**Background**

Households with hard floors and thin rugs want dust, hair and crumbs taken up every day, also under beds and sofas, and the floor wiped damp in the same pass. They need a round robot vacuum cleaner with a charging dock. It works alone, returns to charge, and is emptied by its owner.

**Goals**

- Clean for 1.4 hours on one charge, drawing 14.5 W.
- Give 0.01 bar of suction with the inlet shut off.
- Sweep at least 35 mm beyond the body, diagonally ahead, into the corners of a room.
- Hold at least 0.2 litre of dirt, and carry 0.2 kg of dirt and water.
- Travel at 0.2 m/s or faster, and cross door strips 5 mm high.
- Notice a head-on touch at 3 N or less.
- When driving forward, stop at any drop of 40 mm or more.
- Let the owner empty the dirt, change the filter and wash the wiping surface without tools.

**Constraints**

- Production: 100,000 a year.
- The robot passes under furniture with 90 mm of headroom and between chair legs 340 mm apart. Soft parts may bend.
- Robot, dock and spare wiping surface together weigh 2 kg at most.
- Power comes from a stock 19 V, 0.6 A adapter with a 5.5 x 2.1 mm barrel plug. It must fit both the dock and the robot. A full charge takes 6 hours at most.
- The dock stands with its back flat against a wall, plug included. Without the plug it stays within 140 mm wide, 120 mm deep and 80 mm high.

## Design

## What the numbers ask for

Positions are from the floor under the robot's centre: nose toward -x, z up.

- **Energy:** 14.5 W x 1.4 h = 20.3 Wh.
- **Drag:** with 0.2 kg aboard the robot weighs about 1.8 kg, or 17.7 N. I allow a tenth of that on a rug, plus 1 N for a damp cloth: 2.8 N, or 1.4 N per wheel.
- **Impact:** 1.8 kg at 0.25 m/s carries 56 mJ.
- **Headroom:** floor gap, air duct, dirt bin and lid must stack within 90 mm.

## What goes where in a 300 mm disc

The caster, battery and main board lie in front, the bin across the middle, and the fan behind it. Air rises from a floor slot into the bin, through the filter and down to the fan. The body is 300 mm across and 78.4 mm high over the keys.

| Choice | Taken | Alternative | Why it loses |
|---|---|---|---|
| Pick-up | 78 x 10 mm slot, two side brushes | 40 mm driven roller | The 43 mm between battery and bin don't take roller and housing. Under the bin, the roller lifts its floor from 24 to about 44 mm, and even with all the headroom used it holds less than 0.2 litre. A third brush motor also draws on the 14.5 W. |
| Bin removal | lifts out under a lid | drawer at the back | The fan fills the tail from x = 70, and a drawer scrapes across its seals. |
| Battery | three 2 Ah cells, 22.2 Wh | two such cells | 14.8 Wh lasts 1.0 h. |
| Wheels | sprung arms | fixed axles | When a strip lifts the belly, a fixed wheel hangs free. |
| Reduction | three stages of 4:1 | two of 8:1 | A 12-tooth pinion needs a 96-tooth wheel: 67 mm at module 0.7, larger than the road wheel. |

The wheels sit 32 mm behind centre, which leaves the middle to the duct. The price is that a turn on the spot sweeps 182 mm at the nose, so close beside a wall the robot can only turn away from it.

## Wheels that follow the floor

The gear case is the suspension arm. It pivots on the motor's axis and carries the axle 54 mm behind it, the sum of the three centre distances (15 + 18 + 21). A 20 degree swing lets the wheel drop 18.5 mm.

A spring pulls 7.5 N on a 26 mm horn: 7.5 x 26 / 54 = 3.6 N at the wheel. At full drop about 2.5 N remains. With the bin empty, the wheel carries an estimated 4.2 N, so at rest the robot's weight holds the arm on its stop. Pulling 1.3 N on a rug adds 1.3 x 31 / 54 = 0.7 N, and 4.3 N lifts the body off the stops: the spring must be made weaker.

- **Speed:** a 62 mm wheel at 77 rpm gives 0.25 m/s. Through 64:1 the motor turns at 4,900 rpm, below its 5,600 rpm. Taken as the unloaded speed at 12 V, that leaves about 4,650 rpm at 11.1 V under the running torque, or 0.24 m/s.
- **Running torque:** 1.4 N x 31 mm = 0.043 N m, against 0.09 rated.
- **5 mm strip:** the edge meets the wheel 33 degrees from the bottom. With 0.2 kg in the bin a wheel carries about 5.2 N: 5.2 N x 31 mm x sin 33 = 0.088 N m. Half the cloth's drag adds 0.5 N x 31 mm x cos 33 = 0.013 N m. The total of 0.101 N m exceeds the rating for a moment, but stays far below the stalled drive's 0.45. Grip needs a friction coefficient of about 0.8, hence knobbed rubber.
- **Bearing:** the 8 mm output shaft runs in a plain bush, and the tyre's middle lies 4.6 mm outside the bush's end.

The caster's cheeks slope at about 21 degrees, so they ride up an edge.

## Air, brushes and cloth

At 16,500 rpm the 54 mm impeller would take 0.0042 N m, or 7.3 W. The motor draws 0.8 A x 11.1 V = 8.9 W, so it would have to be 82% efficient. That is optimistic for a small brushed motor. The controller therefore slows the fan until its shunt shows 0.8 A on average, which keeps the robot at 1.3 A, or 14.4 W. At 65% that leaves 5.8 W at the shaft and, as power goes with speed cubed, about 15,300 rpm and 0.0036 N m. The tip speed is then 43 m/s. Density x speed squared is about 2,200 Pa, and 0.01 bar asks for about 0.45 of that.

Each side brush reaches 75 mm from an axis 117 mm off centre. Its gearmotor's 0.025 N m gives 0.33 N at the tips. A felt washer keeps hair from the shaft.

The mop plate floats 3 mm on two springs of 0.6 N. It wipes, but doesn't scrub. There is no tank: the owner wets the cloth, and how long it stays damp is to be tested.

## Touch and stairs

Two sprung paddles hold the bumper forward: 1.3 N at rest, 2.0 N after 4 mm. Each paddle leaves an optical fork when it is pushed. The springs absorb only about 6.5 mJ, so at full speed the bumper reaches its stop. Infrared sensors behind three windows let the robot slow down first.

Three more infrared pairs look down. Prisms bend each beam 12 degrees, so that lamp and receiver meet at the floor and part below it. None looks backward.

## Materials and processes at 100,000 a year

This volume pays for moulds. Walls are mostly 1.6 to 2.2 mm, with about 1 degree of draft, or 0.6 on ribs. Side openings need slides, so there are few.

| Pieces | Material | Process |
|---|---|---|
| Chassis, top shell, deck panel, bumper and its strip, lid, bin with cover and handle, fan housing, wheels, inlet frame, battery hatch, sensor hoods, mop plate, dock body and base | ABS | injection moulding |
| Windows, cliff lenses, keys and strip, dock cap | PC | injection moulding |
| Gear cases and covers, motor pinion, second gear, encoder caps, paddles, caster carrier, impeller | acetal | injection moulding |
| First and output gears, sleeves, pivot caps, roller | PA6 | injection moulding |
| Brush hubs | TPU | moulded over nylon tufts |
| Tyres | natural rubber | pressed |
| Scraper lip | EPDM | profile cut to length |
| Seals, bin flap, washers, cloth | foam, silicone, felt, fabric | die cutting |
| Charging pads, dock contacts | brass C260, nickel plated | stamping |
| Springs | 304; plated spring steel for the keys | coiling |
| Boards | FR4 | etched and populated |

Acetal and PA6 alternate through the gear train, so that no gear runs on its own material. Motors, battery pack, filter, magnets, switch, sockets, optical forks, pins and screws are bought.

## Dock and charging

Infrared beams from the tower guide the robot back, which is still to be tried out. The robot docks nose first. Its pads lie 60 mm apart and press two sprung contacts, while the caster runs in a notch. The socket sits in the tower's end, which leaves the back flat. Charging at 0.5 A takes 2.0 / 0.5 = 4 hours plus the final taper, about 5 in all.

## Leads that move or must unplug

Each wheel's six-core lead leaves along the arm's pivot, where it only twists. The fan's lead lies in a floor channel. Switch and socket leads hang in a loop, so they can be plugged in with the top lifted. In the dock, socket and contact leads have plugs of different series and can't change places.

## Building and servicing

The chassis takes lenses, pads and inlet first, then wheel modules, brush drives, fan, sensors, bumper and main board. The finished top closes it with six screws from below. Battery, brushes, caster and mop plate follow from underneath.

The bin lifts out by its handle. Magnets hold it with an estimated 13 N, against 4 N from its gaskets. The filter pulls out by a tab and the cloth peels off. The battery sits behind two screws.

## Against the brief

| Target | Verdict |
|---|---|
| 90 mm headroom, 340 mm gap | met: 78.4 mm, and about 302 mm over the rocker switch |
| 2 kg | to be tested: 1.73 kg estimated |
| 1.4 h at 14.5 W | met with a new pack: 22.2 Wh / 14.5 W = 1.5 h, with the fan held at 0.8 A. A pack that has lost a tenth falls short; cells of 2.2 Ah would make up for that, and charge in about 5.5 h |
| 0.01 bar | to be tested at the slower fan speed; a shortfall calls for a more efficient motor |
| 35 mm sweep | met: about 42 mm diagonally ahead; 17 mm beyond the body's widest point |
| 0.2 litre | not shown: about 0.25 to the brim, but only about 0.08 below the flap |
| 0.2 kg carried | met: included in the wheel torque, 0.043 N m against 0.09 rated |
| 0.2 m/s | met at 11.1 V: about 0.24; below about 9.6 V it falls short, so the robot must return to the dock before that |
| 5 mm strip | to be tested: grip decides, and the brush hubs' soft arms, whose ends lie about 1.8 mm above the floor, and the mop plate, which lifts only 3 mm, must ride over it; if they catch, both need more clearance |
| Touch at 3 N | met head-on: 2.0 N at full travel |
| 40 mm drop | to be tested on dark and glossy floors |
| Care without tools | met: bin cover snaps off, filter and cloth pull off by hand |
| Adapter fits dock and robot | met: 5.5 x 2.1 mm sockets on both, 0.4 A of its 0.6 A drawn |
| 6 h charge | to be tested: about 5 h |
| Dock size, flat back | met: 122 x 106 x 69 mm |
| 100,000 a year | met: moulded, stamped and die-cut pieces |

Known trade-offs:

- Suction suits dust and crumbs, not heavy grit.
- The dock has no ballast and relies on the wall.

Still open:

- Only about a third of the bin's volume lies below its flap, so a full bin hampers the flap. Unless it still opens over 0.2 litre, its chimney must be raised, and the bin's cover and the lid with it, for which 11 mm of headroom are left.
- A push of about 6 N on the open lid's edge tips the robot. The hinge must give way first.
- Release waits for the weaker wheel springs, for the suction measured with the fan held at 0.8 A, and for the table's other tests.

design.py (build123d, millimetres) builds the pieces and their assembly, and ends with product, the parts list, where each made piece names the folder of its shop programs. Its other words: bodies: what moves as one, the first standing still; joins: how the copies of a body hold; joints: a tree, each at 0 in the pose drawn; stops: copies that meet at the end of a range; couples: gears, screws, belts and cables; followers: pushed along until they touch; rolls: how it runs on the floor; springs: their two ends; cables: drawn only; order: each copy with the way it comes from, and how far; show: about six seconds of the product at work; along: threaded on before the wire is fixed; beside: lies by the product; limbs: a latch, tab or flap that bends as part of its piece; yearly: how many are made in a year; spec: the ratings, loads, sizes and flows of such a product; drives: what moves each axis; tools: tool points with their payload. Part 1 of 4:

FILE: design.py
"""Round robot vacuum cleaner with its charging dock. The nose points to -x, the left side to -y."""
import math

from build123d import *


SIDES = LEFT, RIGHT = -1, 1
CUT, COMMON = Mode.SUBTRACT, Mode.INTERSECT
STANDING = (Align.CENTER, Align.CENTER, Align.MIN)
HANGING = (Align.CENTER, Align.CENTER, Align.MAX)

# Mouldings and their screws
WALL, SKIN, THIN = 2, 2.2, 1.6
DRAFT, RIB_DRAFT = 1, 0.6
BOSS_D, PILOT_D, CLEAR_D, PILOT_DEPTH = 5.6, 2.1, 2.9, 7  # thread-forming screws 2.6
SMALL_BOSS_D, SMALL_PILOT_D, SMALL_CLEAR_D = 5, 1.8, 2.5  # thread-forming screws 2.2
HEAD_ROOM_D, SUNK_HEAD_D, SMALL_SUNK_HEAD_D, LEAD_IN = 5.6, 5, 4, 0.3
BOARD_T, SEAL_T, SEAL_GAP, SEAL_W = 1.6, 3, 2, 3

# Body
BODY_R, TOP_Z, RIM_Z, SEAM_Z = 150, 78, 77.5, 26
RIM_IN_R, RIM_EDGE, GROOVE_Z, DISC_R = 138.5, 2.5, 72.8, 129
DECK_Z = TOP_Z - WALL
DECK_R, SKIRT_Z = 133.5, 64
BUMPER_END_X, SHELL_END_X, END_SLANT = -1, 8, 28
FLOOR_Z, FLOOR_R, BELLY_R, BELLY_Z = 10, 127, 149.5, 24
FLOOR_TOP = FLOOR_Z + WALL
LEDGE_R, LEDGE_Z, FRONT_ARC = 142.5, 17.7, 186
SKID_ANGLE, SKID_R = 46, 148
CASE_SCREWS = [(x, s * y) for x, y in ((-104, 70), (-46, 68), (96, 80)) for s in SIDES]
CASE_JOINT_Z = 60
VENT_R, VENT_SIZE, VENT_FIRST, VENT_PITCH, VENT_COUNT = 134.5, (17, 3.6), 17, 2.4, 7
WIRE_HOOKS_X, WIRE_HOOK_Y, WIRE_HOOK_Z = (8, 34), 119, 68.8  # under the deck, for the leads of switch and socket

# Top
KEY_SEAM_X, SEAM_GAP = -80, 0.6
LID_R, LID_FRONT_X, LID_OPEN = 114, -64, 100
HINGE_X, HINGE_Z, HINGE_Y, HINGE_D, HINGE_PIN_L = -74, 74.3, 72, 3, 41
NECK_R, NECK_T, NECK_W, SPOKE_X = 10.15, 4.2, 26, -0.45
TAIL_L, TAIL_W, TAIL_TIP = 19, 33, (-0.4, 1.4)  # the open lid's stop
LID_RIBS_Y, LID_RIB_L, LID_RIB_H = (-11, -4, 4, 11), 40, 6
FINGER_X, FINGER_R, FINGER_FROM_X, FINGER_Z = 104.5, 19, 109, 72
CATCH_AT, MAGNET_D, MAGNET_T = (96, -34), 6, 3
PANEL_SCREWS = [(x, s * y) for x, y in ((-68, HINGE_Y - 25), (-68, HINGE_Y + 26), (-20, 120), (78, 94)) for s in SIDES]
PANEL_BOSS_Z = 70
STRIP_PEGS, PEG_D = [(-88, s * 49) for s in SIDES], 3
POWER_KEY_AT, POWER_KEY = (-104, 0), (17, 22)
SIDE_KEYS_AT, SIDE_KEY = [(-100, s * 35) for s in SIDES], (13, 17)
KEY_PROUD, KEY_FLANGE, KEY_FLANGE_T = 0.4, 1.5, 1.2
KEY_BOARD, KEY_BOARD_Z, KEY_SCREWS = (-113, -86, -44, 44), 65.5, [(-102, s * 19) for s in SIDES]
PORT_ANGLE, PORT_Z, SWITCH_SEAT_R, JACK_SEAT_R, JACK_ASIDE, JACK_WALL = 45, 44, 148.7, 147.5, 19, 2.4
SWITCH_CUT_OUT, JACK_HOLE_D = (13.5, 8.5), 8.2  # rocker switch 15 x 10.5; barrel socket 5.5 x 2.1 with an M8 neck

# Bumper
WINDOW_Z, WINDOW_H, NOSE_WINDOW_L, SIDE_WINDOW_L, SIDE_WINDOW_X = 50, 10, 76, 60, -61
STRIP_Z, STRIP_IN_R, STRIP_END_X = 18, 139.5, -12
BUMPER_TRAVEL = 4
TAB_X, TAB_Y, TAB_W, TAB_ROOT_W, TAB_T = -116, 44, 14, 40, 3
HOOK, HOOK_ANGLE, HOOK_POST, HOOK_Z = (134.4, 142.4, -7.5, 7.5), 99, 2, STRIP_Z + WALL + 0.3  # they hold the bumper's ends down and leave it room to rock
SLEEVE_D, SLEEVE_L, SLEEVE_FLANGE_D, SLEEVE_FLANGE_T, SEAT_D = 5.4, TAB_T + 0.6, 9, 1, 8
PADDLE_X, PADDLE_Y, PADDLE_Z, PADDLE_T, PADDLE_W = -124, 26, 35, 2.3, 6
PADDLE_REACH, PADDLE_SPRING_REACH, VANE_REACH, VANE_TOP_Z = 34, 30, 30, 49.5
BUMPER_SPRING = dict(wire=0.35, outer=5, active_coils=11, free_length=23, fitted_length=17, ends="closed")
CRADLE_X = PADDLE_X + PADDLE_W / 2 + BUMPER_SPRING["fitted_length"]
CRADLE_Y, CRADLE_Z = PADDLE_Y + PADDLE_SPRING_REACH, PADDLE_Z + PADDLE_T / 2

# Wheel modules: x runs from the pivot to the axle, z outward from the motor's seat
AXLE_X, WHEEL_D, WHEEL_W, WHEEL_Z = 32, 62, 16, 23.6
AXLE_Z, RIM_D, KNOBS, KNOB_H = WHEEL_D / 2, 54, 18, 1.5
RIM_BEAD = 0.5  # keeps the tyre from walking off
ARM_Y, ARM_DROP = 89, 20
MODULES, PINION_TEETH, GEAR_TEETH, SHIFT, BACKLASH = (0.5, 0.6, 0.7), 12, 48, 0.3, 0.1
STAGE_RATIO = GEAR_TEETH / PINION_TEETH
FIRST_X, SECOND_X, ARM_L = (sum(MODULES[:n]) * (PINION_TEETH + GEAR_TEETH) / 2 for n in (1, 2, 3))
PIVOT_X = AXLE_X - ARM_L
FIRST_Z, SECOND_Z, OUTPUT_Z, END_PLAY = (4.5, 8, 13.5), (9, 13, 18.6), (13.8, 18.6), 0.2
CASE_NOSE_R, CASE_TAIL_R, CASE_H, MOTOR_SLEEVE_R, MOTOR_SLEEVE_L = 15.5, 20, 19.4, 14.3, 14
CASE_EARS = [(-CASE_NOSE_R - 0.9, 0), *((ARM_L + 8, s * 19.4) for s in SIDES)]
GEAR_PINS, PIN_L, AXLE_PIN_Z, AXLE_PIN_L = [(FIRST_X, 0, 1), (SECOND_X, 0, 2.4)], 18, 7.5, 12  # dowels ISO 2338, 2 and 3
SHAFT_D, BUSH_END_Z, SHAFT_END_Z, SHAFT_AF = 8, 27, 32.4, 6.5
WHEEL_WEB_Z = SHAFT_END_Z + 0.6  # the wheel seats on the axle's shoulder, clear of the gate on its end
TRUNNION_R, HORN_Y, LUG_T, CAP_W, CAP_T, JOURNAL_PLAY = 4, 26, 3, 6.8, 2.4, 0.15
SADDLES = [(ARM_Y - 3.7, MOTOR_SLEEVE_R, 20), (ARM_Y + CASE_H + WALL + 3.7, TRUNNION_R, 9.5)]  # y, journal radius, screw reach
WHEEL_SPRING = dict(wire=0.8, outer=7, active_coils=56, free_length=68, fitted_length=90, ends="hooks")  # hooked into the horn and round the screw it spans 96: 3.6 N at the wheel, which carries 4.2 N with the mop on
HORN_R, SPRING_Y, SPRING_Z = 3.5, ARM_Y + LUG_T / 2, AXLE_Z + HORN_Y
ANCHOR_X = PIVOT_X + HORN_R + WHEEL_SPRING["fitted_length"] + BOSS_D / 2
MOTOR_D, MOTOR_L, MOTOR_BOSS_D, MOTOR_SHAFT_D, MOTOR_SHAFT_L = 24.4, 30.8, 6.4, 2, 10  # 370 can motor
MOTOR_SCREWS, MOTOR_TABS = [(0, s * 8.5) for s in SIDES], [(0, s * 8) for s in SIDES]
ENCODER_BOARD_Z, ENCODER_BOARD_T, ENCODER_R, ENCODER_Z, ENCODER_FINS = -32.5, 1.2, 9.8, -45, 6
ENCODER_BOARD, DROP_FORK_X = (-33, 20.5, -11, 11), -25
DROP_FIN, DROP_FIN_Z = (-47.6, -46.4, 44, 52), 37  # it shades the drop fork until the wheel has fallen 14
FORK_L, FORK_W, FORK_H, FORK_GAP = 13.6, 6, 10.8, 5  # slotted optical sensor ITR9608

# Caster and charging pads
CASTER_X, CASTER_TRAIL, CASTER_D, CASTER_LOW_Z, CASTER_RIM_Z, CASTER_ROOF_Z = -104, 8, 32, 2.5, 9.5, 25
RUNNER_Y, RUNNER_X, RUNNER_Z, RUNNER_T = 10.5, (-141.5, -122.5, -118), 7.5, 1.4  # they lift the nose over a sill and clear the dock's ramp
ROLLER_D, ROLLER_W, ROLLER_PLAY, ROLLER_PIN_L = 16, 10, 0.6, 16
STEM_D, STEM_L, STEM_Z, STEM_NECK, STEM_HEAD = 3, 35, 17, 2, 1.2  # grooved pin with neck DIN 1469, greased
SOCKET_TOP_Z, SOCKET_BEAD, SOCKET_SLIT = STEM_Z + STEM_L - STEM_HEAD - 0.6, 0.35, 10
PAD_Y, PAD_SIZE, PAD_W, PAD_T, PAD_Z, PAD_FLANGE_Z, PAD_SCREW_X, PAD_TAG_Z = 30, 15, 22, 0.5, 9.1, 13, 13.5, 16
PLUS_PAD = LEFT  # the robot docks nose to nose, so the dock's plus contact lies on the dock's other side

# Side brushes
BRUSH_X, BRUSH_Y, BRUSH_R, BRUSH_ARM_R, BRUSH_ARMS = -72, 92, 75, 25, 3
BRUSH_POSE = {LEFT: 243, RIGHT: 131}
TUFT_D, TUFT_TIP, TUFT_ROOT_R, TUFT_Z, TUFT_DROOP = 3.6, (10, 1.6), 14, 9.4, 11
TUFT_BEND = 5.8  # free, the tufts reach this far below the floor; they lie bent on it
BRUSH_SEAT_Z, BRUSH_EAR_Z, BRUSH_EAR_R, BRUSH_EAR_ANGLE = 17, 24, 21.5, 38
GEARMOTOR_D, GEARMOTOR_L, GEARMOTOR_NOSE_D, SQUARE, SQUARE_Z, HUB_TOP_Z = 30, 28, 10, 5, 8, 13

# Air way
TUNNEL, PORT_TOP_Z = (-22, 20, -39, 39), 22
INLET, INLET_FRAME, GUARD_Y = (-16, -6, -39, 39), (-26, 25, -50, 50), 13
INLET_SCREWS, LIP_X, LIP_L = [(x, s * 45.5) for x in (-12, 16) for s in SIDES], -2.5, 76
LIP_SECTION = [(-0.4, 0.1), (0.4, 0.1), (0.75, 8), (0.75, 10), (2.5, 10), (2.5, 11.2), (-2.5, 11.2), (-2.5, 10), (-0.75, 10), (-0.75, 8)]
DIRT_PORT, CLEAN_PORT = (10, 20, -30, 30), (55, 63, -24, 24)
BIN, BIN_R, BIN_TOP_Z, BIN_PLAY, CHIMNEY_Z = (3, 66, -80, 80), 6, 64, 0.5, 42
BIN_KEY_R = 20  # the two rear corners: turned round, the bin doesn't enter its well
BIN_Z = PORT_TOP_Z + SEAL_GAP
GATE_POCKET_D, GATE_POCKET_DEPTH = 8, 0.8  # in the floor of the well: it takes the stub of the bin's gate
FLAP, FLAP_T, FLAP_SCREWS = (8.3, 29.5, -32, 32), 0.5, [(26, s * 22) for s in SIDES]
FILTER, FILTER_R, FILTER_Z, FILTER_TAB, PLEATS = (40, 62, -50, 50), 2, (34, 50), (24, 10), 20
FILTER_SEAL_Z, FILTER_SEAL_W, FILTER_GAP, FILTER_LEDGE_Y = 43, 6, 2.2, 36
HANDLE_X, HANDLE_Y, HANDLE_R, HANDLE_W, HANDLE_REACH = 34.5, 45, 2.6, 4.4, 25
HANDLE_PIN_D, HANDLE_PIN_L, HANDLE_EYE_D = 2, 8, 2.3  # grooved pin ISO 8746
HANDLE_Z, LUG_Y = BIN_TOP_Z + THIN + HANDLE_R + 0.05, HANDLE_Y - HANDLE_W - 0.3
LOOP_W, LOOP_T, LOOP_Z, CATCH_W, CATCH_Z, CATCH_PROUD = 18, 1.8, 38, 10, 47, 1  # the cover's two snap loops
GRIP = (HANDLE_X - 10, HANDLE_X + 10, BIN[3] - 11, BIN[3] + 10)  # room for a fingertip behind each loop's tab
BIN_RIM_Y = BIN[3] + (BIN_TOP_Z - BIN_Z) * math.tan(math.radians(DRAFT))
BIN_MAGNETS, MAGNET_SEAT = [(HANDLE_X, s * 12) for s in SIDES], MAGNET_T + 0.1  # they draw the bin onto its gaskets
FAN_X, IMPELLER_D, EYE_D, BLADES = 102, 54, 24, 9
PLENUM, VOLUTE_AT, VOLUTE_R, VOLUTE_TURN, FAN_COVER_Z = (53, 116, -25, 25), (104, 2.2), 32, -8, 34
OUTLET, EXHAUST, EXHAUST_R = (10, VOLUTE_R + WALL - 0.4, -33.5, 0), (10, 60, -79, -32), 147.3  # the two areas about the volute's middle, the radius about the robot's
SCROLL_Z, FAN_EAR_R, FAN_EAR_ANGLES = PORT_TOP_Z - WALL, 41, (72, 135, 258)

# Battery, boards and mop
BAY, BAY_TOP_Z, HATCH, HATCH_T = (-78.1, -39.9, -35.8, 35.8), 48.6, (-82, -36, -53, 53), 1.8
BAY_X = (BAY[0] + BAY[1]) / 2
HATCH_SCREWS, HATCH_SEAT_Z = [(BAY_X, s * 46) for s in SIDES], 12.4
CELL_D, PACK_L, BATTERY_LEADS, BATTERY_WINDOW = 18.7, 70, (-45.5, 6), (-50, -41.5, 12, 27)  # three 18650 cells in a sleeve
MAIN_BOARD, MAIN_BOARD_Z = (-103, -16, -52, 52), 54
MAIN_SCREWS = [(x, s * y) for x, y in ((-92, 47.5), (-29, 30)) for s in SIDES]
# Sockets on the boards: x, y, and the angle at which the row runs from pin 1
PLUGS = {"left wheel": (-21, -21, 90), "right wheel": (-21, 21, 90), "left brush": (-80, -47, 0), "right brush": (-80, 47, 0), "fan": (-21, -44, 90),
         "left sensor": (-38, -47, 0), "right sensor": (-38, 47, 180), "nose": (-93, 0, 270), "keys": (-72, 0, 90),
         "battery": (-45.5, 19.5, 90), "ports": (-21, 0, 270), "pads": (-86, 0, 90)}
KEY_PLUG, SENSOR_PLUG, ENCODER_PLUG, DOCK_JACK_PLUG, CONTACT_PLUG = (-92.5, 0, 90), (9.5, 0, 270), (17, 0, 90), (26, -5, 90), (26, 5, 270)
CHANNEL_Y = -68  # for the fan's lead
SENSOR_ANGLES, SENSOR_X, SENSOR_Z, SENSOR_SCREW_Y = (0, 72, -72), -129.5, 44, 14.5
SENSOR_BOARD, SHAFT_SIZE, SHAFT_Y, TOWER_Z, LENS_Z = (-11, 13.5, -18.5, 18.5), (7.6, 6.4), 4, 41, 18
LENS_WEDGE, LENS_EDGE, SHAFT_KEY_R = 20, 1.2, 2.5  # a cliff lens is a prism; turned round, it doesn't enter its shaft
EMITTER_AT, RECEIVER_AT = (3, 8.2), (-4.1, -6.4)  # the outward pair of a sensor board
HOOD, HOOD_H, HOOD_WALL, HOOD_MOUTH = (SENSOR_BOARD[0], 5.8, -11.6, 11.6), 9.6, 1.2, 4.2
MOP, MOP_T, MOP_R, MOP_HEM, TAPE, TAPE_X, TAPE_T = (39, 114, -67.5, 67.5), 4, 5, 4, (20, 90), (54, 99), 1
MOP_X = (MOP[0] + MOP[1]) / 2
MOP_PRESSED = 3.2  # with the plate at its lowest, the floor presses into the pile or lifts the plate
MOP_PLATE_Z, MOP_PLATE_T, MOP_NOSE, MOP_NOSE_Z = MOP_PRESSED + 2 * TAPE_T, 1.8, 10, 0.8
MOP_TOP_Z = MOP_PLATE_Z + MOP_PLATE_T
CLIP_Y, CLIP_W, CLIP_T, CLIP_BARB, CLIP_PLAY, CLIP_Z = 52, 12, 1.4, 0.6, 0.15, 20  # the plate's two snap blades
MOP_SPRING = dict(wire=0.3, outer=5, active_coils=9, free_length=21, fitted_length=13, ends="closed")
MOP_SPRINGS_AT = [(MOP_X, s * 41) for s in SIDES]
SPARE_MOP_AT, SPARE_MOP_TURN = (-220, 14), 56

# Dock: its origin lies on the floor under the middle of the tower's front
DOCK_AT, DOCK_TURN, DOCK_RIM_Z = (182, -110), 2, 0.6
DOCK_TIP_X, DOCK_BACK_X, DOCK_TIP_W, DOCK_W = -70, 36, 96, 122
DOCK_TIP_Z, DOCK_SLOPE, NOTCH_W, NOTCH_X, RAMP_EDGE, FOOT_BLEND, CAP_DIMPLE_D = 3.4, 5, 36, -34, 1, 1.5, 6
TOWER, TOWER_R, TOWER_TOP_Z, TOWER_DRAFT, DOCK_TOP_Z = (0, 35, -59, 59), 15, 60, 1.5, 69
CONTACT_X, CONTACT_L, CONTACT_W, CONTACT_T, CONTACT_TOP_Z, CONTACT_TRAVEL, MOUND_Z = -46, 16, 5.4, 0.3, 9.6, 1.4, 8.1
SOLDER_HOLE_X, SOLDER_HOLE_D = 10.6, 1.5
DIMPLES, DIMPLE_D, DIMPLE_H = [(s * 2.8, 0) for s in SIDES], 1.2, 0.3
DOCK_BASE_Z, DOCK_BASE_T, DOCK_JOINT_Z, DOCK_JACK_Z = 1, 1.4, 49, 24
DOCK_MID_X = (TOWER[0] + TOWER[1]) / 2
DOCK_SCREWS, DOCK_FEET = [(DOCK_MID_X, s * 32) for s in SIDES], [(x, s * y) for x, y in ((-36, 42), (26, 30)) for s in SIDES]
RAMP_SCREWS, RAMP_SCREW_L, BASE_RIBS_Y = [(-12, s * 43) for s in SIDES], 6, (23, 38)
BEACON, BEACON_Z, BEACON_SCREWS = (18.5, 30.5, -43, 43), 62, [(24.5, s * 38) for s in SIDES]
BEAM_X, BEAM_PITCH, BAFFLE, BAFFLE_Z, BAFFLE_SLIT = 20, 5.5, (5.8, 18.2, -4.4, 4.4), 67.2, 1.2
BEACON_WINDOW, DOCK_CAP_SCREWS = (21, 30, -15, 15), [(DOCK_MID_X, s * 50.5) for s in SIDES]
CONTACT_SPRING = dict(wire=0.35, outer=4.4, active_coils=7, free_length=9.5, fitted_length=6.9, ends="closed")
TOUCH_SPRING = dict(wire=0.4, outer=9, active_coils=4, free_length=11, fitted_length=7.7, ends="closed")


def tan(angle):
    return math.tan(math.radians(angle))


def polar(r, angle, about=(0, 0)):
    return about[0] + r * math.cos(math.radians(angle)), about[1] + r * math.sin(math.radians(angle))


def grown(area, by):
    """An area (x0, x1, y0, y1) with a margin all round."""
    return area[0] - by, area[1] + by, area[2] - by, area[3] + by


def around(size, at=(0, 0)):
    return at[0] - size[0] / 2, at[0] + size[0] / 2, at[1] - size[1] / 2, at[1] + size[1] / 2


def both(solid):
    return [solid, solid.mirror(Plane.XZ)]


def each(places, solid):
    return [(place if isinstance(place, Location) else Pos(place)) * solid for place in places]


def rectangle(area, r=0):
    x0, x1, y0, y1 = area
    with BuildSketch() as outline:
        with Locations(((x0 + x1) / 2, (y0 + y1) / 2)):
            RectangleRounded(x1 - x0, y1 - y0, r) if r else Rectangle(x1 - x0, y1 - y0)
    return outline.sketch


def drafted(outline, z0, z1, draft=DRAFT):
    """The outline at z0, extruded to z1 and narrowing on the way."""
    with BuildPart() as prism:
        extrude(outline, abs(z1 - z0), taper=draft)
    return (prism.part if z1 > z0 else prism.part.mirror(Plane.XY)).translate((0, 0, z0))


def pad(area, z0, z1, r=0, draft=DRAFT):
    return drafted(rectangle(area, r), z0, z1, draft)


def flared(area, z0, z1, r=0, draft=DRAFT):
    """The area at z0, widening toward z1."""
    more = abs(z1 - z0) * tan(draft)
    return pad(grown(area, more), z1, z0, r and r + more, draft)


def turned(section, arc=360, facing=0, blends=()):
    """A section of (r, z) points revolved about z; blends: (corner's number, radius)."""
    with BuildPart() as ring:
        with BuildSketch(Plane.XZ) as profile:
            Polygon(*section, align=None)
            for corner, radius in blends:
                fillet(profile.vertices().sort_by_distance((*section[corner], 0))[0], radius)
        revolve(axis=Axis.Z, revolution_arc=arc)
    return ring.part.rotate(Axis.Z, facing - arc / 2)


def post(d, z0, z1, draft=RIB_DRAFT):
    """Diameter d at z0, narrowing toward z1."""
    return turned([(0, z0), (d / 2, z0), (d / 2 - abs(z1 - z0) * tan(draft), z1), (0, z1)])


def boss(tip, root, d=BOSS_D):
    return post(d, tip, root, -RIB_DRAFT)


def bore(d, mouth, end, draft=0):
    """A hole with a lead-in at its mouth."""
    way = math.copysign(1, end - mouth)
    return turned([(0, mouth), (d / 2 + LEAD_IN, mouth), (d / 2, mouth + way * LEAD_IN), (d / 2 - abs(end - mouth) * tan(draft), end), (0, end)])


def pilot(mouth, end):
    """A hole for a thread-forming screw; past the screw's reach it has draft."""
    way, rest = math.copysign(1, end - mouth), abs(end - mouth) - PILOT_DEPTH
    if rest < 1:
        return bore(PILOT_D, mouth, end)
    r = PILOT_D / 2
    return turned([(0, mouth), (r + LEAD_IN, mouth), (r, mouth + way * LEAD_IN), (r, mouth + way * PILOT_DEPTH), (r - rest * tan(RIB_DRAFT), end), (0, end)])


def case_pillar(foot, joint):
    """A hollow pillar with a socket for the boss that it is screwed to, and the room cut out of it."""
    seat, r = joint - WALL, HEAD_ROOM_D / 2
    room = [(0, foot - 2), (r + (seat - foot + 2) * tan(RIB_DRAFT), foot - 2), (r, seat), (CLEAR_D / 2, seat), (CLEAR_D / 2, joint),
            (BOSS_D / 2 + 0.15, joint), (BOSS_D / 2 + 0.5, joint + 1.5), (0, joint + 1.5)]
    return boss(joint + 1.5, foot, HEAD_ROOM_D + 2 * THIN), turned(room)


def across(length, d, at):
    """A cylinder along y."""
    return Solid.make_cylinder(d / 2, length, Plane((at[0], at[1] - length / 2, at[2]), z_dir=(0, 1, 0)))


def radial(angle, r, z):
    """A seat on the side wall: z points outward, x up."""
    return Plane((*polar(r, angle), z), x_dir=(0, 0, 1), z_dir=(*polar(1, angle), 0))


FAN_SCREWS = [polar(FAN_EAR_R, angle, VOLUTE_AT) for angle in FAN_EAR_ANGLES]
BRUSH_SCREWS = [polar(way * BRUSH_EAR_R, s * BRUSH_EAR_ANGLE, (BRUSH_X, s * BRUSH_Y)) for s in SIDES for way in SIDES]
SADDLE_SCREWS = [(PIVOT_X + way * reach, s * y) for s in SIDES for y, _, reach in SADDLES for way in SIDES]
SENSOR_SEATS = [Rot(0, 0, angle) * Pos(SENSOR_X, 0, 0) for angle in SENSOR_ANGLES]
SENSOR_SCREWS = [seat * Pos(0, s * SENSOR_SCREW_Y, 0) for seat in SENSOR_SEATS for s in SIDES]
CLIFF_SHAFTS = [seat * Rot(0, 0, turn) * Pos(0, SHAFT_Y, 0) for seat in SENSOR_SEATS for turn in (180, 0)]
TAB_SEATS, PADDLE_SEATS = [(TAB_X, s * TAB_Y) for s in SIDES], [(PADDLE_X, s * PADDLE_Y) for s in SIDES]
PADS_AT, PAD_SCREWS = [(CASTER_X, s * PAD_Y) for s in SIDES], [(CASTER_X + PAD_SCREW_X, s * PAD_Y) for s in SIDES]
BRUSHES_AT, ANCHORS = [(BRUSH_X, s * BRUSH_Y) for s in SIDES], [(ANCHOR_X, s * SPRING_Y) for s in SIDES]
SWITCH, JACK = radial(PORT_ANGLE, SWITCH_SEAT_R, PORT_Z).location, radial(PORT_ANGLE, JACK_SEAT_R, PORT_Z).location * Pos(0, JACK_ASIDE)
NOSE = 0
WINDOWS = {NOSE: (NOSE_WINDOW_L, 0), LEFT: (SIDE_WINDOW_L, -SIDE_WINDOW_X), RIGHT: (SIDE_WINDOW_L, SIDE_WINDOW_X)}
KEYS = [(POWER_KEY_AT, POWER_KEY), *((at, SIDE_KEY) for at in SIDE_KEYS_AT)]
PAD_RECESS = (CASTER_X + PAD_SIZE / 2 - 1.1, CASTER_X + PAD_SCREW_X + 5.4, PAD_Y - PAD_W / 2 - 0.3, PAD_Y + PAD_W / 2 + 0.3)
CLIP_SLOT = (MOP_X - CLIP_W / 2, MOP_X + CLIP_W / 2, CLIP_Y - CLIP_T - CLIP_BARB - 0.3, CLIP_Y + CLIP_PLAY)
VOLUTE = Pos(VOLUTE_AT) * Rot(0, 0, VOLUTE_TURN)
ANCHOR_Z = SPRING_Z - 0.5
GUSSET_L, GUSSET_Z, GUSSET_FLAT, GUSSET_SLOPE = 25, ANCHOR_Z - 10, 8, 50  # behind each spring post; it runs up the side of the dish
CRADLE = (CRADLE_X - 6, CRADLE_X + THIN, CRADLE_Y - 4.4, CRADLE_Y + 4.4)
PILLARS = [(MAIN_SCREWS, MAIN_BOARD_Z, BOSS_D), (SENSOR_SCREWS, SENSOR_Z, BOSS_D), (ANCHORS, ANCHOR_Z, BOSS_D)]


# ---------------------------------------------------------------- chassis
def belly_r(z):
    return FLOOR_R + (z - FLOOR_Z) * (BELLY_R - FLOOR_R) / (BELLY_Z - FLOOR_Z)


def under_chassis(reach=BODY_R + 40):
    """All that lies below the middle of the chassis' floor."""
    mid, ledge, low = FLOOR_Z + 1, LEDGE_Z - 1, FLOOR_Z - 40
    start = [(0, low), (0, mid), (FLOOR_R - 0.3, mid)]
    with BuildPart() as below:
        add(turned([*start, (belly_r(ledge - 1) - 0.3, ledge), (reach, ledge), (reach, low)], FRONT_ARC, 180))
        add(turned([*start, (BELLY_R - 0.3, BELLY_Z + 1), (reach, BELLY_Z + 1), (reach, low)], 360 - FRONT_ARC))
    return below.part


def cliff_shaft(more, z0, z1):
    """A cliff sensor's shaft, with a margin. Its twin lies toward -y, and the two corners away from it are rounder."""
    with BuildPart() as shaft:
        add(pad(grown(around(SHAFT_SIZE), more), z0, z1, draft=RIB_DRAFT))
        fillet(shaft.edges().filter_by(Plane.XY, reverse=True).sort_by(Axis.Y)[:2], 1 + more)
        fillet(shaft.edges().filter_by(Plane.XY, reverse=True).sort_by(Axis.Y)[-2:], SHAFT_KEY_R + more)
    return shaft.part


def chassis_rooms(more=0):
    """The wells that open downward, with a margin."""
    low = FLOOR_Z - 1
    wells = [
        pad(grown(BAY, more), low, BAY_TOP_Z + more, 2 + more),
        pad(grown(HATCH, more), low, FLOOR_Z + HATCH_T + more, 5 + more),
        pad(grown(TUNNEL, more), low, PORT_TOP_Z - WALL + more, 3 + more),
        Pos(CASTER_X, 0) * post(CASTER_D + 2.4 + 2 * more, low, CASTER_ROOF_Z + more, DRAFT),
    ]
    wells += [Pos(at) * post(GEARMOTOR_D - 0.4 + 2 * more, low, BRUSH_SEAT_Z - WALL + more, DRAFT) for at in BRUSHES_AT]
    wells += [Pos(at) * post(9.6 + 2 * more, low, HATCH_SEAT_Z + HATCH_T + more, DRAFT) for at in HATCH_SCREWS]
    wells += both(pad(grown(PAD_RECESS, more), low, PAD_FLANGE_Z + PAD_T + more))
    wells += both(flared(grown(CLIP_SLOT, more), CLIP_Z, low, draft=RIB_DRAFT))
    wells += each(MOP_SPRINGS_AT, boss(MOP_TOP_Z + MOP_SPRING["fitted_length"] + more, low, MOP_SPRING["outer"] + 0.6 + 2 * more))
    # Below the lenses the two shafts of a cliff sensor are one, so that lamp and receiver see the same patch of floor.
    wells += each(SENSOR_SEATS, pad(grown(around((SHAFT_SIZE[0], SHAFT_SIZE[1] + 2 * SHAFT_Y)), 0.2 + more), low, LENS_Z - 0.5 + more, 1.2 + more, RIB_DRAFT))
    return wells + each(CLIFF_SHAFTS, cliff_shaft(more, low, TOWER_Z + 0.01))


def chassis_dish():
    """The floor: a ledge for the bumper in front, a tongue for the top shell behind, and two skids."""
    tongue_r, knee, pad_front = BODY_R - SKIN - 0.2, belly_r(LEDGE_Z - WALL) - 1, CASTER_X - PAD_SIZE / 2 - 0.2
    with BuildPart() as skid:
        add(flared((FLOOR_R + 3, SKID_R, -0.9, 0.9), FLOOR_Z, BELLY_Z + 1))
        add(under_chassis(), mode=COMMON)
    with BuildPart() as runner:
        with BuildSketch(Plane.XZ.offset(-RUNNER_Y)):
            Polygon((RUNNER_X[0], LEDGE_Z - WALL + 0.3), (RUNNER_X[1], RUNNER_Z), (RUNNER_X[2], RUNNER_Z), (RUNNER_X[2] + 0.3, FLOOR_Z + 1),
                    (-FLOOR_R + 1, FLOOR_Z + 1), (-belly_r(LEDGE_Z - WALL) + 0.3, LEDGE_Z - WALL + 0.6), align=None)
        extrude(amount=2 * RUNNER_T, both=True)
        add(flared((RUNNER_X[0] - 1, RUNNER_X[2] + 1, RUNNER_Y - RUNNER_T / 2, RUNNER_Y + RUNNER_T / 2), RUNNER_Z, LEDGE_Z), mode=COMMON)
    with BuildPart() as wedge:  # leads a contact of the dock onto its pad
        with BuildSketch(Plane.XZ.offset(-PAD_Y)):
            Polygon((CASTER_X - PAD_SIZE, FLOOR_Z + 0.1), (pad_front, PAD_Z), (pad_front, FLOOR_Z + 0.1), align=None)
        extrude(amount=PAD_W / 2, both=True)
    with BuildPart() as dish:
        add(turned([(FLOOR_R - 0.6, FLOOR_TOP), (0, FLOOR_TOP), (0, FLOOR_Z), (FLOOR_R, FLOOR_Z), (BELLY_R, BELLY_Z), (BELLY_R, SEAM_Z), (tongue_r, SEAM_Z),
                    (tongue_r - LEAD_IN, SEAM_Z + 2.5), (tongue_r - 1.4, SEAM_Z + 2.5), (belly_r(BELLY_Z - WALL) - 0.6, BELLY_Z)], facing=180))
        add(turned([(knee, LEDGE_Z - WALL), (LEDGE_R, LEDGE_Z - WALL), (LEDGE_R, LEDGE_Z + 1), (knee + 3.5, LEDGE_Z + 1)], FRONT_ARC, 180))
        add(turned([(FLOOR_R, LEDGE_Z), (BODY_R + 1, LEDGE_Z), (BODY_R + 1, SEAM_Z + 3), (FLOOR_R, SEAM_Z + 3)], FRONT_ARC, 180), mode=CUT)
        add(both(skid.part.rotate(Axis.Z, SKID_ANGLE)) + both(runner.part) + both(wedge.part))
        add(both(Rot(0, 0, HOOK_ANGLE) * pad(HOOK, LEDGE_Z - 1, HOOK_Z + SKIN, draft=RIB_DRAFT)))
        add(under_hooks(), mode=CUT)
    return dish.part


def under_hooks(more=0):
    """Room for the flange of the bumper strip, and a notch in the ledge below it."""
    room = grown((HOOK[0] + HOOK_POST, HOOK[1] + 1, HOOK[2] - 0.5, HOOK[3] + 0.5), more)
    return both(Rot(0, 0, HOOK_ANGLE) * flared(room, HOOK_Z + more, LEDGE_Z - WALL - 0.2, draft=RIB_DRAFT))


def stem_bore():
    """The caster's socket ends in a bead, which snaps into the neck of the stem."""
    r, mouth, crest = STEM_D / 2, STEM_D / 2 + 0.25, SOCKET_TOP_Z - SOCKET_BEAD
    return Pos(CASTER_X, 0) * turned([(0, CASTER_ROOF_Z), (mouth + LEAD_IN, CASTER_ROOF_Z), (mouth, CASTER_ROOF_Z + LEAD_IN), (r + 0.04, crest - 0.9),
                                      (r - SOCKET_BEAD, crest - 0.2), (r - SOCKET_BEAD, crest), (r, SOCKET_TOP_Z), (0, SOCKET_TOP_Z)])


def exhaust_fence(root):
    """A wall round the left vents. The fan blows in through its notch, and the fan cover is its roof."""
    with BuildPart() as fence:
        add(VOLUTE * flared(EXHAUST, FAN_COVER_Z, root, 2, RIB_DRAFT))
        add([VOLUTE * pad(grown(EXHAUST, -1.1), FAN_COVER_Z, root, 1, RIB_DRAFT),
             VOLUTE * flared((OUTLET[0] - 1, *grown(OUTLET, 0.2)[1:]), SCROLL_Z - 0.1, FAN_COVER_Z, draft=RIB_DRAFT)], mode=CUT)
        add(post(2 * EXHAUST_R, root, FAN_COVER_Z), mode=COMMON)
    return fence.part


def make_chassis():
    root, wheel_out, cradle_floor = FLOOR_Z + 0.5, ARM_Y + WHEEL_Z + WHEEL_W, CRADLE_Z - BUMPER_SPRING["outer"] / 2 - 0.1
    # The arm's underside comes down on the front edge of its opening at full drop.
    lean = math.asin((CASE_TAIL_R - CASE_NOSE_R) / ARM_L) + math.radians(ARM_DROP)
    drop_stop_x = PIVOT_X + ((AXLE_Z - FLOOR_TOP) * math.cos(lean) - CASE_NOSE_R) / math.sin(lean)
    pillar, screw_well = case_pillar(root, CASE_JOINT_Z)
    bosses = [(SADDLE_SCREWS, AXLE_Z, BOSS_D), (BRUSH_SCREWS, BRUSH_EAR_Z, BOSS_D), (FAN_SCREWS, SCROLL_Z, BOSS_D), (TAB_SEATS, LEDGE_Z, SEAT_D),
              (PADDLE_SEATS, PADDLE_Z - 0.15, BOSS_D)]
    from_below = [(INLET_SCREWS, FLOOR_Z), (HATCH_SCREWS, HATCH_SEAT_Z + HATCH_T), (PAD_SCREWS, PAD_FLANGE_Z + PAD_T)]
    with BuildPart() as gusset:  # its slanted back passes under the master switch's leads
        add(flared((ANCHOR_X, ANCHOR_X + GUSSET_L, SPRING_Y - 0.5, SPRING_Y + 0.5), GUSSET_Z, root, draft=RIB_DRAFT))
        split(bisect_by=Plane((ANCHOR_X + GUSSET_FLAT, 0, GUSSET_Z), z_dir=(tan(GUSSET_SLOPE), 0, 1)), keep=Keep.BOTTOM)
    with BuildPart() as chassis:
        # Battery bay, hatch rebate, air tunnel and caster well
        add([pad(grown(BAY, WALL), root, BAY_TOP_Z + WALL, 4), pad(grown(HATCH, WALL), root, FLOOR_Z + HATCH_T + WALL, 7),
             pad(grown(TUNNEL, WALL), root, PORT_TOP_Z, 5), pad(grown(DIRT_PORT, SEAL_W + 0.2), root, PORT_TOP_Z, 3),
             *both(pad(grown(PAD_RECESS, THIN), root, PAD_FLANGE_Z + PAD_T + WALL)), *each(HATCH_SCREWS, post(13, root, HATCH_SEAT_Z + HATCH_T + WALL, DRAFT))])
        with Locations((CASTER_X, 0)):
            add([post(CASTER_D + 2.4 + 2 * WALL, root, CASTER_ROOF_Z + WALL, DRAFT), post(STEM_D + 2 * SKIN, CASTER_ROOF_Z + 1, SOCKET_TOP_Z, 2.4)])
        # Sockets of the brush drives, towers of the cliff sensors, plenum under the fan
        add([*each(BRUSHES_AT, post(GEARMOTOR_D + 4, root, BRUSH_EAR_Z - 0.5)), pad(grown(PLENUM, WALL), root, SCROLL_Z - SEAL_GAP, 5),
             *each(SENSOR_SEATS, pad(grown(around((SHAFT_SIZE[0], SHAFT_SIZE[1] + 2 * SHAFT_Y)), THIN), root, TOWER_Z, 2.6, RIB_DRAFT))])
        add(each(SENSOR_SEATS, pad(around((SHAFT_SIZE[0] + WALL, THIN)), TOWER_Z - 1, SENSOR_Z - 0.2, draft=RIB_DRAFT)))  # screens the receiver from its lamp
        add([*each(BRUSHES_AT, post(GEARMOTOR_D + 0.6, BRUSH_EAR_Z, BRUSH_SEAT_Z)), pad(PLENUM, SCROLL_Z, FLOOR_Z, 3)], mode=CUT)
        # Saddles of the wheel arms, screens behind the bumper's gaps, cradles of the bumper springs
        for y, journal_r, reach in SADDLES:
            add(both(flared((PIVOT_X - reach, PIVOT_X + reach, y - 1, y + 1), AXLE_Z, root, draft=RIB_DRAFT)))
            add(both(across(CAP_W, 2 * (journal_r + JOURNAL_PLAY), (PIVOT_X, y, AXLE_Z))), mode=CUT)
        add([*both(flared((-12, 26, wheel_out + 3.4, wheel_out + 4.6), SKIRT_Z - 1, root, draft=RIB_DRAFT)), *both(flared(CRADLE, CRADLE_Z + 3.5, root, draft=RIB_DRAFT))])
        add(both(flared((CRADLE[0] - 2, CRADLE_X, CRADLE[2] + 1.7, CRADLE[3] - 1.7), cradle_floor, CRADLE_Z + 4, draft=RIB_DRAFT)), mode=CUT)
        # Ribs behind the spring posts and under the paddles, fins for the drop forks, and a channel for the fan's lead
        add([*both(gusset.part),
             *(flared(around(size, at), PADDLE_Z - 0.15, root, draft=RIB_DRAFT) for at in PADDLE_SEATS for size in ((SEAT_D, 1), (1, SEAT_D + 2))),
             *both(flared(DROP_FIN, DROP_FIN_Z, root, draft=RIB_DRAFT)),
             *(pad(around((56, 1.2), (HANDLE_X, CHANNEL_Y + way * 3)), root, FLOOR_TOP + 5, draft=RIB_DRAFT) for way in SIDES)])
        # Guides and spring pockets of the mop plate, and the exhaust duct
        add([*both(flared(grown(CLIP_SLOT, THIN), CLIP_Z, root, 1, RIB_DRAFT)), exhaust_fence(root),
             *each(MOP_SPRINGS_AT, boss(MOP_TOP_Z + MOP_SPRING["fitted_length"] + THIN, root, MOP_SPRING["outer"] + 0.6 + 2 * THIN))])
        # Screw bosses and pillars, all standing on the dish
        add([*(copy for places, top, d in bosses + PILLARS for copy in each(places, boss(top, root, d))), *each(CASE_SCREWS, pillar),
             *(copy for places, mouth in from_below for copy in each(places, boss(mouth + PILOT_DEPTH + 2, root)))])
        add(under_chassis(), mode=CUT)
        add(chassis_dish())
        # Wells, cores under the pillars, and pilot holes
        add([*chassis_rooms(), *both(flared(grown(CRADLE, -THIN), cradle_floor - WALL, FLOOR_Z - 1, draft=RIB_DRAFT)), *each(CASE_SCREWS, screw_well),
             *(copy for places, top, d in PILLARS for copy in each(places, boss(top - PILOT_DEPTH - 2, FLOOR_Z - 1, d - 2.6)))], mode=CUT)
        add([*(copy for places, top, d in PILLARS for copy in each(places, pilot(top, top - PILOT_DEPTH - 0.5))),
             *(copy for places, top, d in bosses for copy in each(places, pilot(top, FLOOR_Z + 1.4))),
             *(copy for places, mouth in from_below for copy in each(places, pilot(mouth, mouth + PILOT_DEPTH + 0.6)))], mode=CUT)
        # Openings for the caster, brushes, dirt and battery lead; then for arms, wheels, charging pads and exhaust
        add([stem_bore(), pad(around((1.3, 10), (CASTER_X, 0)), SOCKET_TOP_Z, SOCKET_TOP_Z - SOCKET_SLIT, draft=RIB_DRAFT),
             *each(BRUSHES_AT, bore(GEARMOTOR_NOSE_D + 0.2, BRUSH_SEAT_Z, FLOOR_Z)),
             pad(DIRT_PORT, PORT_TOP_Z - WALL - 1, PORT_TOP_Z + 1, 3), pad(BATTERY_WINDOW, BAY_TOP_Z - 1, BAY_TOP_Z + 3, 1)], mode=CUT)
        with BuildSketch(Plane.XY.offset(FLOOR_Z - 1)):
            add(rectangle((drop_stop_x, AXLE_X + CASE_TAIL_R + 4, ARM_Y - 0.4, ARM_Y + CASE_H + WALL + 0.4), 0.4))
            add(rectangle((AXLE_X - WHEEL_D / 2 - 5, AXLE_X + WHEEL_D / 2 + 1, ARM_Y + CASE_H - 4, wheel_out + 1.5), 3))
            add(rectangle((CASTER_X - PAD_SIZE / 2 - 0.2, CASTER_X - PAD_SIZE / 2 + 1.1, *PAD_RECESS[2:])))
            with PolarLocations(VENT_R, VENT_COUNT, VENT_FIRST, VENT_PITCH * VENT_COUNT):
                SlotOverall(*VENT_SIZE)
            mirror(about=Plane.XZ)
        extrude(amount=SEAM_Z - FLOOR_Z + 1, mode=CUT)
    return chassis.part


def make_hatch():
    top = FLOOR_Z + HATCH_T
    with BuildPart() as hatch:
        add(pad(grown(HATCH, -0.3), FLOOR_Z, top, 4.7))
        with Locations(*HATCH_SCREWS):
            add(post(9, FLOOR_Z + 1, HATCH_SEAT_Z + HATCH_T, DRAFT))
            add([boss(HATCH_SEAT_Z, FLOOR_Z - 1, HEAD_ROOM_D), post(CLEAR_D, FLOOR_Z, top + 3, 0)], mode=CUT)
    return hatch.part


def make_inlet_frame():
    low = FLOOR_Z - WALL
    with BuildPart() as frame:
        add(pad(INLET_FRAME, FLOOR_Z, low, 5, 25))
        with BuildSketch(Plane.XY.offset(low)):
            add(rectangle(INLET, 3))
            with Locations(*[(INLET[0], s * GUARD_Y) for s in SIDES]):
                Rectangle(50, WALL, mode=CUT)
            add(rectangle(around((1.6, LIP_L + 0.2), (LIP_X, 0))))
            with Locations(*INLET_SCREWS):
                Circle(CLEAR_D / 2)
        extrude(amount=WALL, mode=CUT)
        add(each(INLET_SCREWS, post(SUNK_HEAD_D, low, low + 1.2, 45)), mode=CUT)
    return frame.part


def make_scraper_lip():
    with BuildPart() as lip:
        with BuildSketch(Plane.XZ):
            Polygon(*LIP_SECTION, align=None)
        extrude(amount=LIP_L / 2, both=True)
    return lip.part


def clip_window(top):
    """The opening in the mop plate under a barb."""
    return flared((MOP_X - CLIP_W / 2 - 0.3, MOP_X + CLIP_W / 2 + 0.3, CLIP_Y, CLIP_Y + 1.6), top, MOP_PLATE_Z - 1, draft=RIB_DRAFT)


def make_mop_plate():
    """It floats on two springs, rides up a sill on its nose, and pulls off downward with about 15 N."""
    nose, heel, barb = MOP[0] - MOP_NOSE, MOP[0] - 0.3, CLIP_Y + CLIP_PLAY + CLIP_BARB
    with BuildPart() as blade:
        with BuildSketch(Plane.YZ.offset(MOP_X)):
            Polygon((CLIP_Y - CLIP_T - 0.15, MOP_PLATE_Z), (CLIP_Y, MOP_PLATE_Z), (CLIP_Y, CLIP_Z - CLIP_PLAY), (barb, CLIP_Z + CLIP_BARB), (barb, CLIP_Z + 1),
                    (CLIP_Y - 0.6, CLIP_Z + 3.5), (CLIP_Y - CLIP_T + 0.15, CLIP_Z + 3.5), align=None)
        extrude(amount=CLIP_W, both=True)
        add(pad(around((CLIP_W, 10), (MOP_X, CLIP_Y)), MOP_PLATE_Z, CLIP_Z + 4, draft=RIB_DRAFT), mode=COMMON)
    with BuildPart() as plate:
        with BuildSketch(Plane.XZ):
            Polygon((nose, MOP_TOP_Z), (nose, MOP_TOP_Z - 0.8), (heel - 1, MOP_NOSE_Z), (heel - 0.2, MOP_NOSE_Z), (heel, MOP_PLATE_Z), (MOP[1], MOP_PLATE_Z), (MOP[1], MOP_TOP_Z), align=None)
        extrude(amount=MOP[3], both=True)
        add(pad((nose, *MOP[1:]), MOP_TOP_Z, 0, MOP_R), mode=COMMON)
        with BuildSketch(Plane.XZ):
            Polygon((nose + 2, MOP_TOP_Z), (heel - 1.6, MOP_NOSE_Z + 2), (heel - 1.4, MOP_TOP_Z), align=None)
        extrude(amount=MOP[3] - 2.5, both=True, mode=CUT)
        add([*both(blade.part), *each(MOP_SPRINGS_AT, post(MOP_SPRING["outer"] - 2 * MOP_SPRING["wire"], MOP_TOP_Z, MOP_TOP_Z + 2.5, 3))])  # the springs' end turns grip the pegs
        add([*both(clip_window(CLIP_Z - CLIP_PLAY)), *each(MOP_SPRINGS_AT, boss(MOP_TOP_Z, MOP_TOP_Z + 3, 2.2))], mode=CUT)
    return plate.part


def make_flat(area, thickness, r=0, hole=None, hole_r=0, holes=(), hole_d=CLEAR_D):
    """A piece cut from sheet, lying on z = 0."""
    with BuildPart() as flat:
        with BuildSketch():
            add(rectangle(area, r))
            if hole:
                add(rectangle(hole, hole_r), mode=CUT)
            if holes:
                with Locations(*holes):
                    Circle(hole_d / 2, mode=CUT)
        extrude(amount=thickness)
    return flat.part


def make_mop_cloth():  # terry loops
    return make_flat(grown(MOP, -MOP_HEM), MOP_T, MOP_R - MOP_HEM)


def make_mop_binding():  # a tape, folded and sewn round the cloth's edge; drawn solid
    with BuildPart() as binding:
        add(make_flat(MOP, MOP_T, MOP_R, grown(MOP, -MOP_HEM), MOP_R - MOP_HEM))
        fillet([edge for face in binding.faces().filter_by(Axis.Z) for edge in face.edges()], 1.2)
    return binding.part


def make_tape():
    return make_flat(around(TAPE), TAPE_T, 2)


def make_cliff_lens():
    """Thick toward its twin: the two beams cross on the floor and part below it, so that a step sends no light back."""
    narrowed = (LENS_Z - FLOOR_Z + 1) * tan(RIB_DRAFT) + 0.12
    with BuildPart() as lens:
        add(cliff_shaft(-narrowed, 0, 2 * WALL))
        split(bisect_by=Plane((0, SHAFT_SIZE[1] / 2 - narrowed, LENS_EDGE), z_dir=(0, tan(LENS_WEDGE), 1)), keep=Keep.BOTTOM)
    return lens.part

def make_sensor_hood():
    """Emitter and receiver each look out through a black tunnel, so that the window can't mirror one into the other."""
    x0, x1, y0, y1 = grown(HOOD, -HOOD_WALL)
    receiver, emitter = (y0, 2 * RECEIVER_AT[1] - y0), (2 * EMITTER_AT[1] - y1, y1)
    rooms = [(x0, x1, *receiver), (HOOD[0] - 1, x0 + 1, RECEIVER_AT[1] - HOOD_MOUTH / 2, RECEIVER_AT[1] + HOOD_MOUTH / 2),
             (x0, x1, receiver[1] + HOOD_WALL, emitter[0] - HOOD_WALL), (HOOD[0] - 1, x1, *emitter)]
    with BuildPart() as hood:
        add([pad(HOOD, 0, HOOD_H, 0.6, RIB_DRAFT), pad(around((BOSS_D + 0.4, 2 * SENSOR_SCREW_Y + BOSS_D + 0.4)), 0, WALL, 2.9)])
        add([pad(room, 0, HOOD_H - HOOD_WALL, draft=RIB_DRAFT) for room in rooms], mode=CUT)
        with Locations(*[(0, s * SENSOR_SCREW_Y) for s in SIDES]):
            add(post(CLEAR_D, 0, WALL, 0), mode=CUT)
    return hood.part


def make_bent_strip(path, thickness, width, radius):
    """A strip whose middle follows the (x, z) path."""
    with BuildPart() as strip:
        with BuildSketch(Plane.XZ):
            with BuildLine():
                FilletPolyline(*path, radius=radius + thickness / 2)
            trace(line_width=thickness)
        extrude(amount=width / 2, both=True)
    return strip.part


PAD_PATH = [(-(PAD_SIZE - PAD_T) / 2, PAD_TAG_Z - PAD_Z), (-(PAD_SIZE - PAD_T) / 2, PAD_T / 2), ((PAD_SIZE - PAD_T) / 2, PAD_T / 2),
            ((PAD_SIZE - PAD_T) / 2, PAD_FLANGE_Z - PAD_Z + PAD_T / 2), (PAD_SCREW_X + 5, PAD_FLANGE_Z - PAD_Z + PAD_T / 2)]


def make_charging_pad():
    with BuildPart() as contact:
        add(make_bent_strip(PAD_PATH, PAD_T, PAD_W, PAD_T))
        with Locations((PAD_SCREW_X, 0, PAD_FLANGE_Z - PAD_Z)):
            Cylinder(CLEAR_D / 2, 4 * PAD_T, mode=CUT)
    return contact.part


# ---------------------------------------------------------------- top shell, lid and keys
def wall_r(z):
    return BODY_R - (z - SEAM_Z) * tan(DRAFT)


def wall_layer(outer, inner, facing=180):
    """A layer of the side wall, between two depths under its face."""
    low, high = SEAM_Z - 10, RIM_Z + 10
    return turned([(wall_r(low) - inner, low), (wall_r(low) - outer, low), (wall_r(high) - outer, high), (wall_r(high) - inner, high)], 180, facing)


RIM_SECTION = [(RIM_IN_R + WALL, RIM_Z - SKIN), (wall_r(RIM_Z - SKIN) - SKIN, RIM_Z - SKIN), (BODY_R - SKIN, SEAM_Z), (BODY_R, SEAM_Z), (wall_r(RIM_Z), RIM_Z), (RIM_IN_R, RIM_Z)]
RIM_BLENDS = [(1, 1), (4, RIM_EDGE), (5, 0.8)]
DISC_SECTION = [(0, DECK_Z), (DISC_R + 2.8, DECK_Z), (DISC_R + 2.8, DECK_Z + 0.5), (DISC_R, TOP_Z), (0, TOP_Z)]


def half_plan(end_x, way):
    """What lies behind (way 1) or ahead of (way -1) the slanted ends at the two gaps."""
    far = BODY_R + 10
    outer_x, inner_x = end_x + 10 * tan(END_SLANT), end_x - 30 * tan(END_SLANT)
    with BuildSketch() as plan:
        Polygon(*[(outer_x, far), (inner_x, far - 40), (inner_x, 40 - far), (outer_x, -far), (way * far, -far), (way * far, far)][::way], align=None)
    return drafted(plan.sketch, SEAM_Z - 1, TOP_Z + 1, RIB_DRAFT)


def bin_plan(more):
    with BuildSketch() as plan:
        add(rectangle(grown(BIN, more)))
        fillet(plan.vertices().group_by(Axis.X)[0], BIN_R + more)
        fillet(plan.vertices().group_by(Axis.X)[-1], BIN_KEY_R + more)
    return plan.sketch


def bin_body(margin, z0, z1):
    """The bin's outline with a margin, widening upward."""
    return drafted(bin_plan(margin + (z1 - BIN_Z) * tan(DRAFT)), z1, z0)


def finger_dish(more=0):
    with BuildSketch() as plan:
        with Locations((FINGER_X, 0)):
            Circle(FINGER_R + more)
        split(bisect_by=Plane.YZ.offset(FINGER_FROM_X - more))
    return drafted(plan.sketch, DECK_Z, FINGER_Z - more, 5)


def shell_pockets(more=0):
    """The pockets that open upward, with a margin."""
    sweep, across_tail = NECK_R + NECK_T + 0.7, (HINGE_Y - TAIL_W / 2 - 0.4, HINGE_Y + TAIL_W / 2 + 0.4)
    # The open lid's tail stands against the step between its own pocket and the neck's.
    tip = Vector(-TAIL_L, TAIL_TIP[0]).rotate(Axis.Z, LID_OPEN)
    step_x = HINGE_X + tip.X + (DECK_Z - HINGE_Z - tip.Y) * tan(RIB_DRAFT)
    cradle = around((HINGE_D + 0.3, HINGE_PIN_L + 1), (HINGE_X, HINGE_Y))
    pockets = [bin_body(BIN_PLAY + more, BIN_Z - min(more, THIN), DECK_Z), finger_dish(more)]
    for area, floor in (((HINGE_X - TAIL_L - 0.7, step_x, *across_tail), HINGE_Z - TAIL_L - 0.7), ((HINGE_X, HINGE_X + sweep + 0.3, *across_tail), HINGE_Z - sweep),
                        ((HINGE_X, HINGE_X + sweep + LID_RIB_L, HINGE_Y - NECK_W / 2, HINGE_Y + NECK_W / 2), DECK_Z - LID_RIB_H - 0.5)):
        pockets += both(pad(grown(area, more), DECK_Z, floor - more, 0.4 + more, RIB_DRAFT))
    pockets += both(pad(grown(cradle, more), DECK_Z, HINGE_Z - HINGE_D / 2 - 0.1 - more, draft=RIB_DRAFT))
    pockets += both(pad(grown((HANDLE_X - LOOP_W / 2 - 1, HANDLE_X + LOOP_W / 2 + 1, BIN[3], BIN[3] + 3.4), more), DECK_Z, LOOP_Z - 1 - more, draft=RIB_DRAFT))
    pockets += [Pos(at) * boss(BIN_Z - MAGNET_SEAT - more, BIN_Z, MAGNET_D + 0.1 + 2 * more) for at in BIN_MAGNETS]
    pockets += [Pos(HANDLE_X, 0) * post(GATE_POCKET_D + 2 * more, BIN_Z, BIN_Z - GATE_POCKET_DEPTH - min(more, THIN), DRAFT)]
    pockets += [Pos(at) * post(BOSS_D + 0.5 + 2 * more, DECK_Z, PANEL_BOSS_Z - more) for at in PANEL_SCREWS]
    return pockets + [Pos(CATCH_AT) * post(MAGNET_D + 4 + 2 * more, DECK_Z, DECK_Z - MAGNET_T - 0.3 - more, DRAFT)]


def hook_windows():
    """They open the deck over the wire hooks, and leave each a foot with a lip."""
    return [pad((x - 3, x + 3, WIRE_HOOK_Y - 3.2, WIRE_HOOK_Y + reach), DECK_Z, WIRE_HOOK_Z + rise) for x in WIRE_HOOKS_X for reach, rise in ((3.2, 0), (5.4, 3.4))]


def switch_opening():
    with BuildPart() as opening:
        add(flared(grown(around(SWITCH_CUT_OUT), 1.3), 0, 3, 1))
        Box(*SWITCH_CUT_OUT, SKIN, align=HANGING)
    return opening.part


def jack_opening():
    with BuildPart() as opening:
        add(boss(0, 3, 11))
        Cylinder(JACK_HOLE_D / 2, JACK_WALL + 0.2, align=HANGING)
    return opening.part


def make_top_shell():
    under = DECK_Z - WALL
    magnet_z = DECK_Z - MAGNET_T - 0.3
    with BuildPart() as nut_land:  # a flat for the socket's nut
        add(Rot(0, 0, PORT_ANGLE) * flared((JACK_SEAT_R - JACK_WALL + 0.1, BODY_R, -JACK_ASIDE - 8, -JACK_ASIDE + 8), PORT_Z - 8, RIM_Z - 1, draft=RIB_DRAFT))
        add(wall_layer(1, 10, 0), mode=COMMON)
    with BuildPart() as shell:
        # Rear wall, rim and groove
        add(turned([*RIM_SECTION, (RIM_IN_R - 0.4, GROOVE_Z), (DECK_R - 1, DECK_Z - 0.1), (DECK_R - 1, under - 0.2), (RIM_IN_R - 1, GROOVE_Z - 1.9), (RIM_IN_R + 1.6, GROOVE_Z - 1.9)], 200, blends=RIM_BLENDS))
        add(half_plan(SHELL_END_X, 1), mode=COMMON)
        add(nut_land.part)
        # Deck, with a skirt behind the bumper
        add(turned([(0, under), (DECK_R - 1.9, under), (DECK_R - 1.7, SKIRT_Z), (DECK_R - 0.3, SKIRT_Z), (DECK_R - 0.1, DECK_Z - 0.7), (DECK_R - 1.3, DECK_Z), (0, DECK_Z)]))
        # Screw bosses and wire hooks; bin well, finger recess, hinge pockets and screw cups
        add([*shell_pockets(1.8), *(pad(around((5, 9.6), (x, WIRE_HOOK_Y)), under + 1, WIRE_HOOK_Z - 1.4) for x in WIRE_HOOKS_X)])
        for places, tip in ((CASE_SCREWS, CASE_JOINT_Z), (KEY_SCREWS, KEY_BOARD_Z + BOARD_T)):
            with Locations(*places):
                add(boss(tip, under + 1))
                add(pilot(tip, under + 0.5), mode=CUT)
        with Locations(CATCH_AT):
            add(boss(magnet_z - MAGNET_T - THIN, magnet_z - 1, MAGNET_D + 2 * THIN))
            add(bore(MAGNET_D + 0.1, magnet_z + 0.01, magnet_z - MAGNET_T), mode=CUT)
        add(shell_pockets() + hook_windows(), mode=CUT)
        # Openings for air, keys, pegs, screws, switch and socket
        add([pad(grown(port, SEAL_W + 0.3), BIN_Z, BIN_Z - WALL, 3) for port in (DIRT_PORT, CLEAN_PORT)], mode=CUT)
        add([pad(grown(around(size, at), KEY_FLANGE + 0.4), DECK_Z, under, 3) for at, size in KEYS], mode=CUT)
        with Locations(*STRIP_PEGS):
            add(bore(PEG_D + 0.2, DECK_Z, under), mode=CUT)
        with Locations(*PANEL_SCREWS):
            add(post(CLEAR_D, PANEL_BOSS_Z, PANEL_BOSS_Z - WALL, 0), mode=CUT)
        add([SWITCH * switch_opening(), JACK * jack_opening()], mode=CUT)
    return shell.part


def lid_plan(more=0):
    with BuildSketch() as plan:
        Circle(LID_R + more)
        split(bisect_by=Plane.YZ.offset(LID_FRONT_X - more))
    return plan.sketch


def make_deck_panel():
    with BuildPart() as panel:
        add(turned(DISC_SECTION))
        split(bisect_by=Plane.YZ.offset(KEY_SEAM_X + SEAM_GAP / 2))
        add(drafted(lid_plan(SEAM_GAP), DECK_Z, TOP_Z, 0), mode=CUT)
        add(drafted(lid_plan(SEAM_GAP + 0.4), TOP_Z, TOP_Z - 0.5, 45), mode=CUT)
        with Locations((FINGER_X, 0)):
            add(boss(DECK_Z, TOP_Z, 2 * FINGER_R), mode=CUT)
        with Locations(*PANEL_SCREWS):
            add(boss(PANEL_BOSS_Z, DECK_Z + 0.5))
            add(bore(PILOT_D + 0.05, PANEL_BOSS_Z, PANEL_BOSS_Z + 6.8, RIB_DRAFT), mode=CUT)
    return panel.part
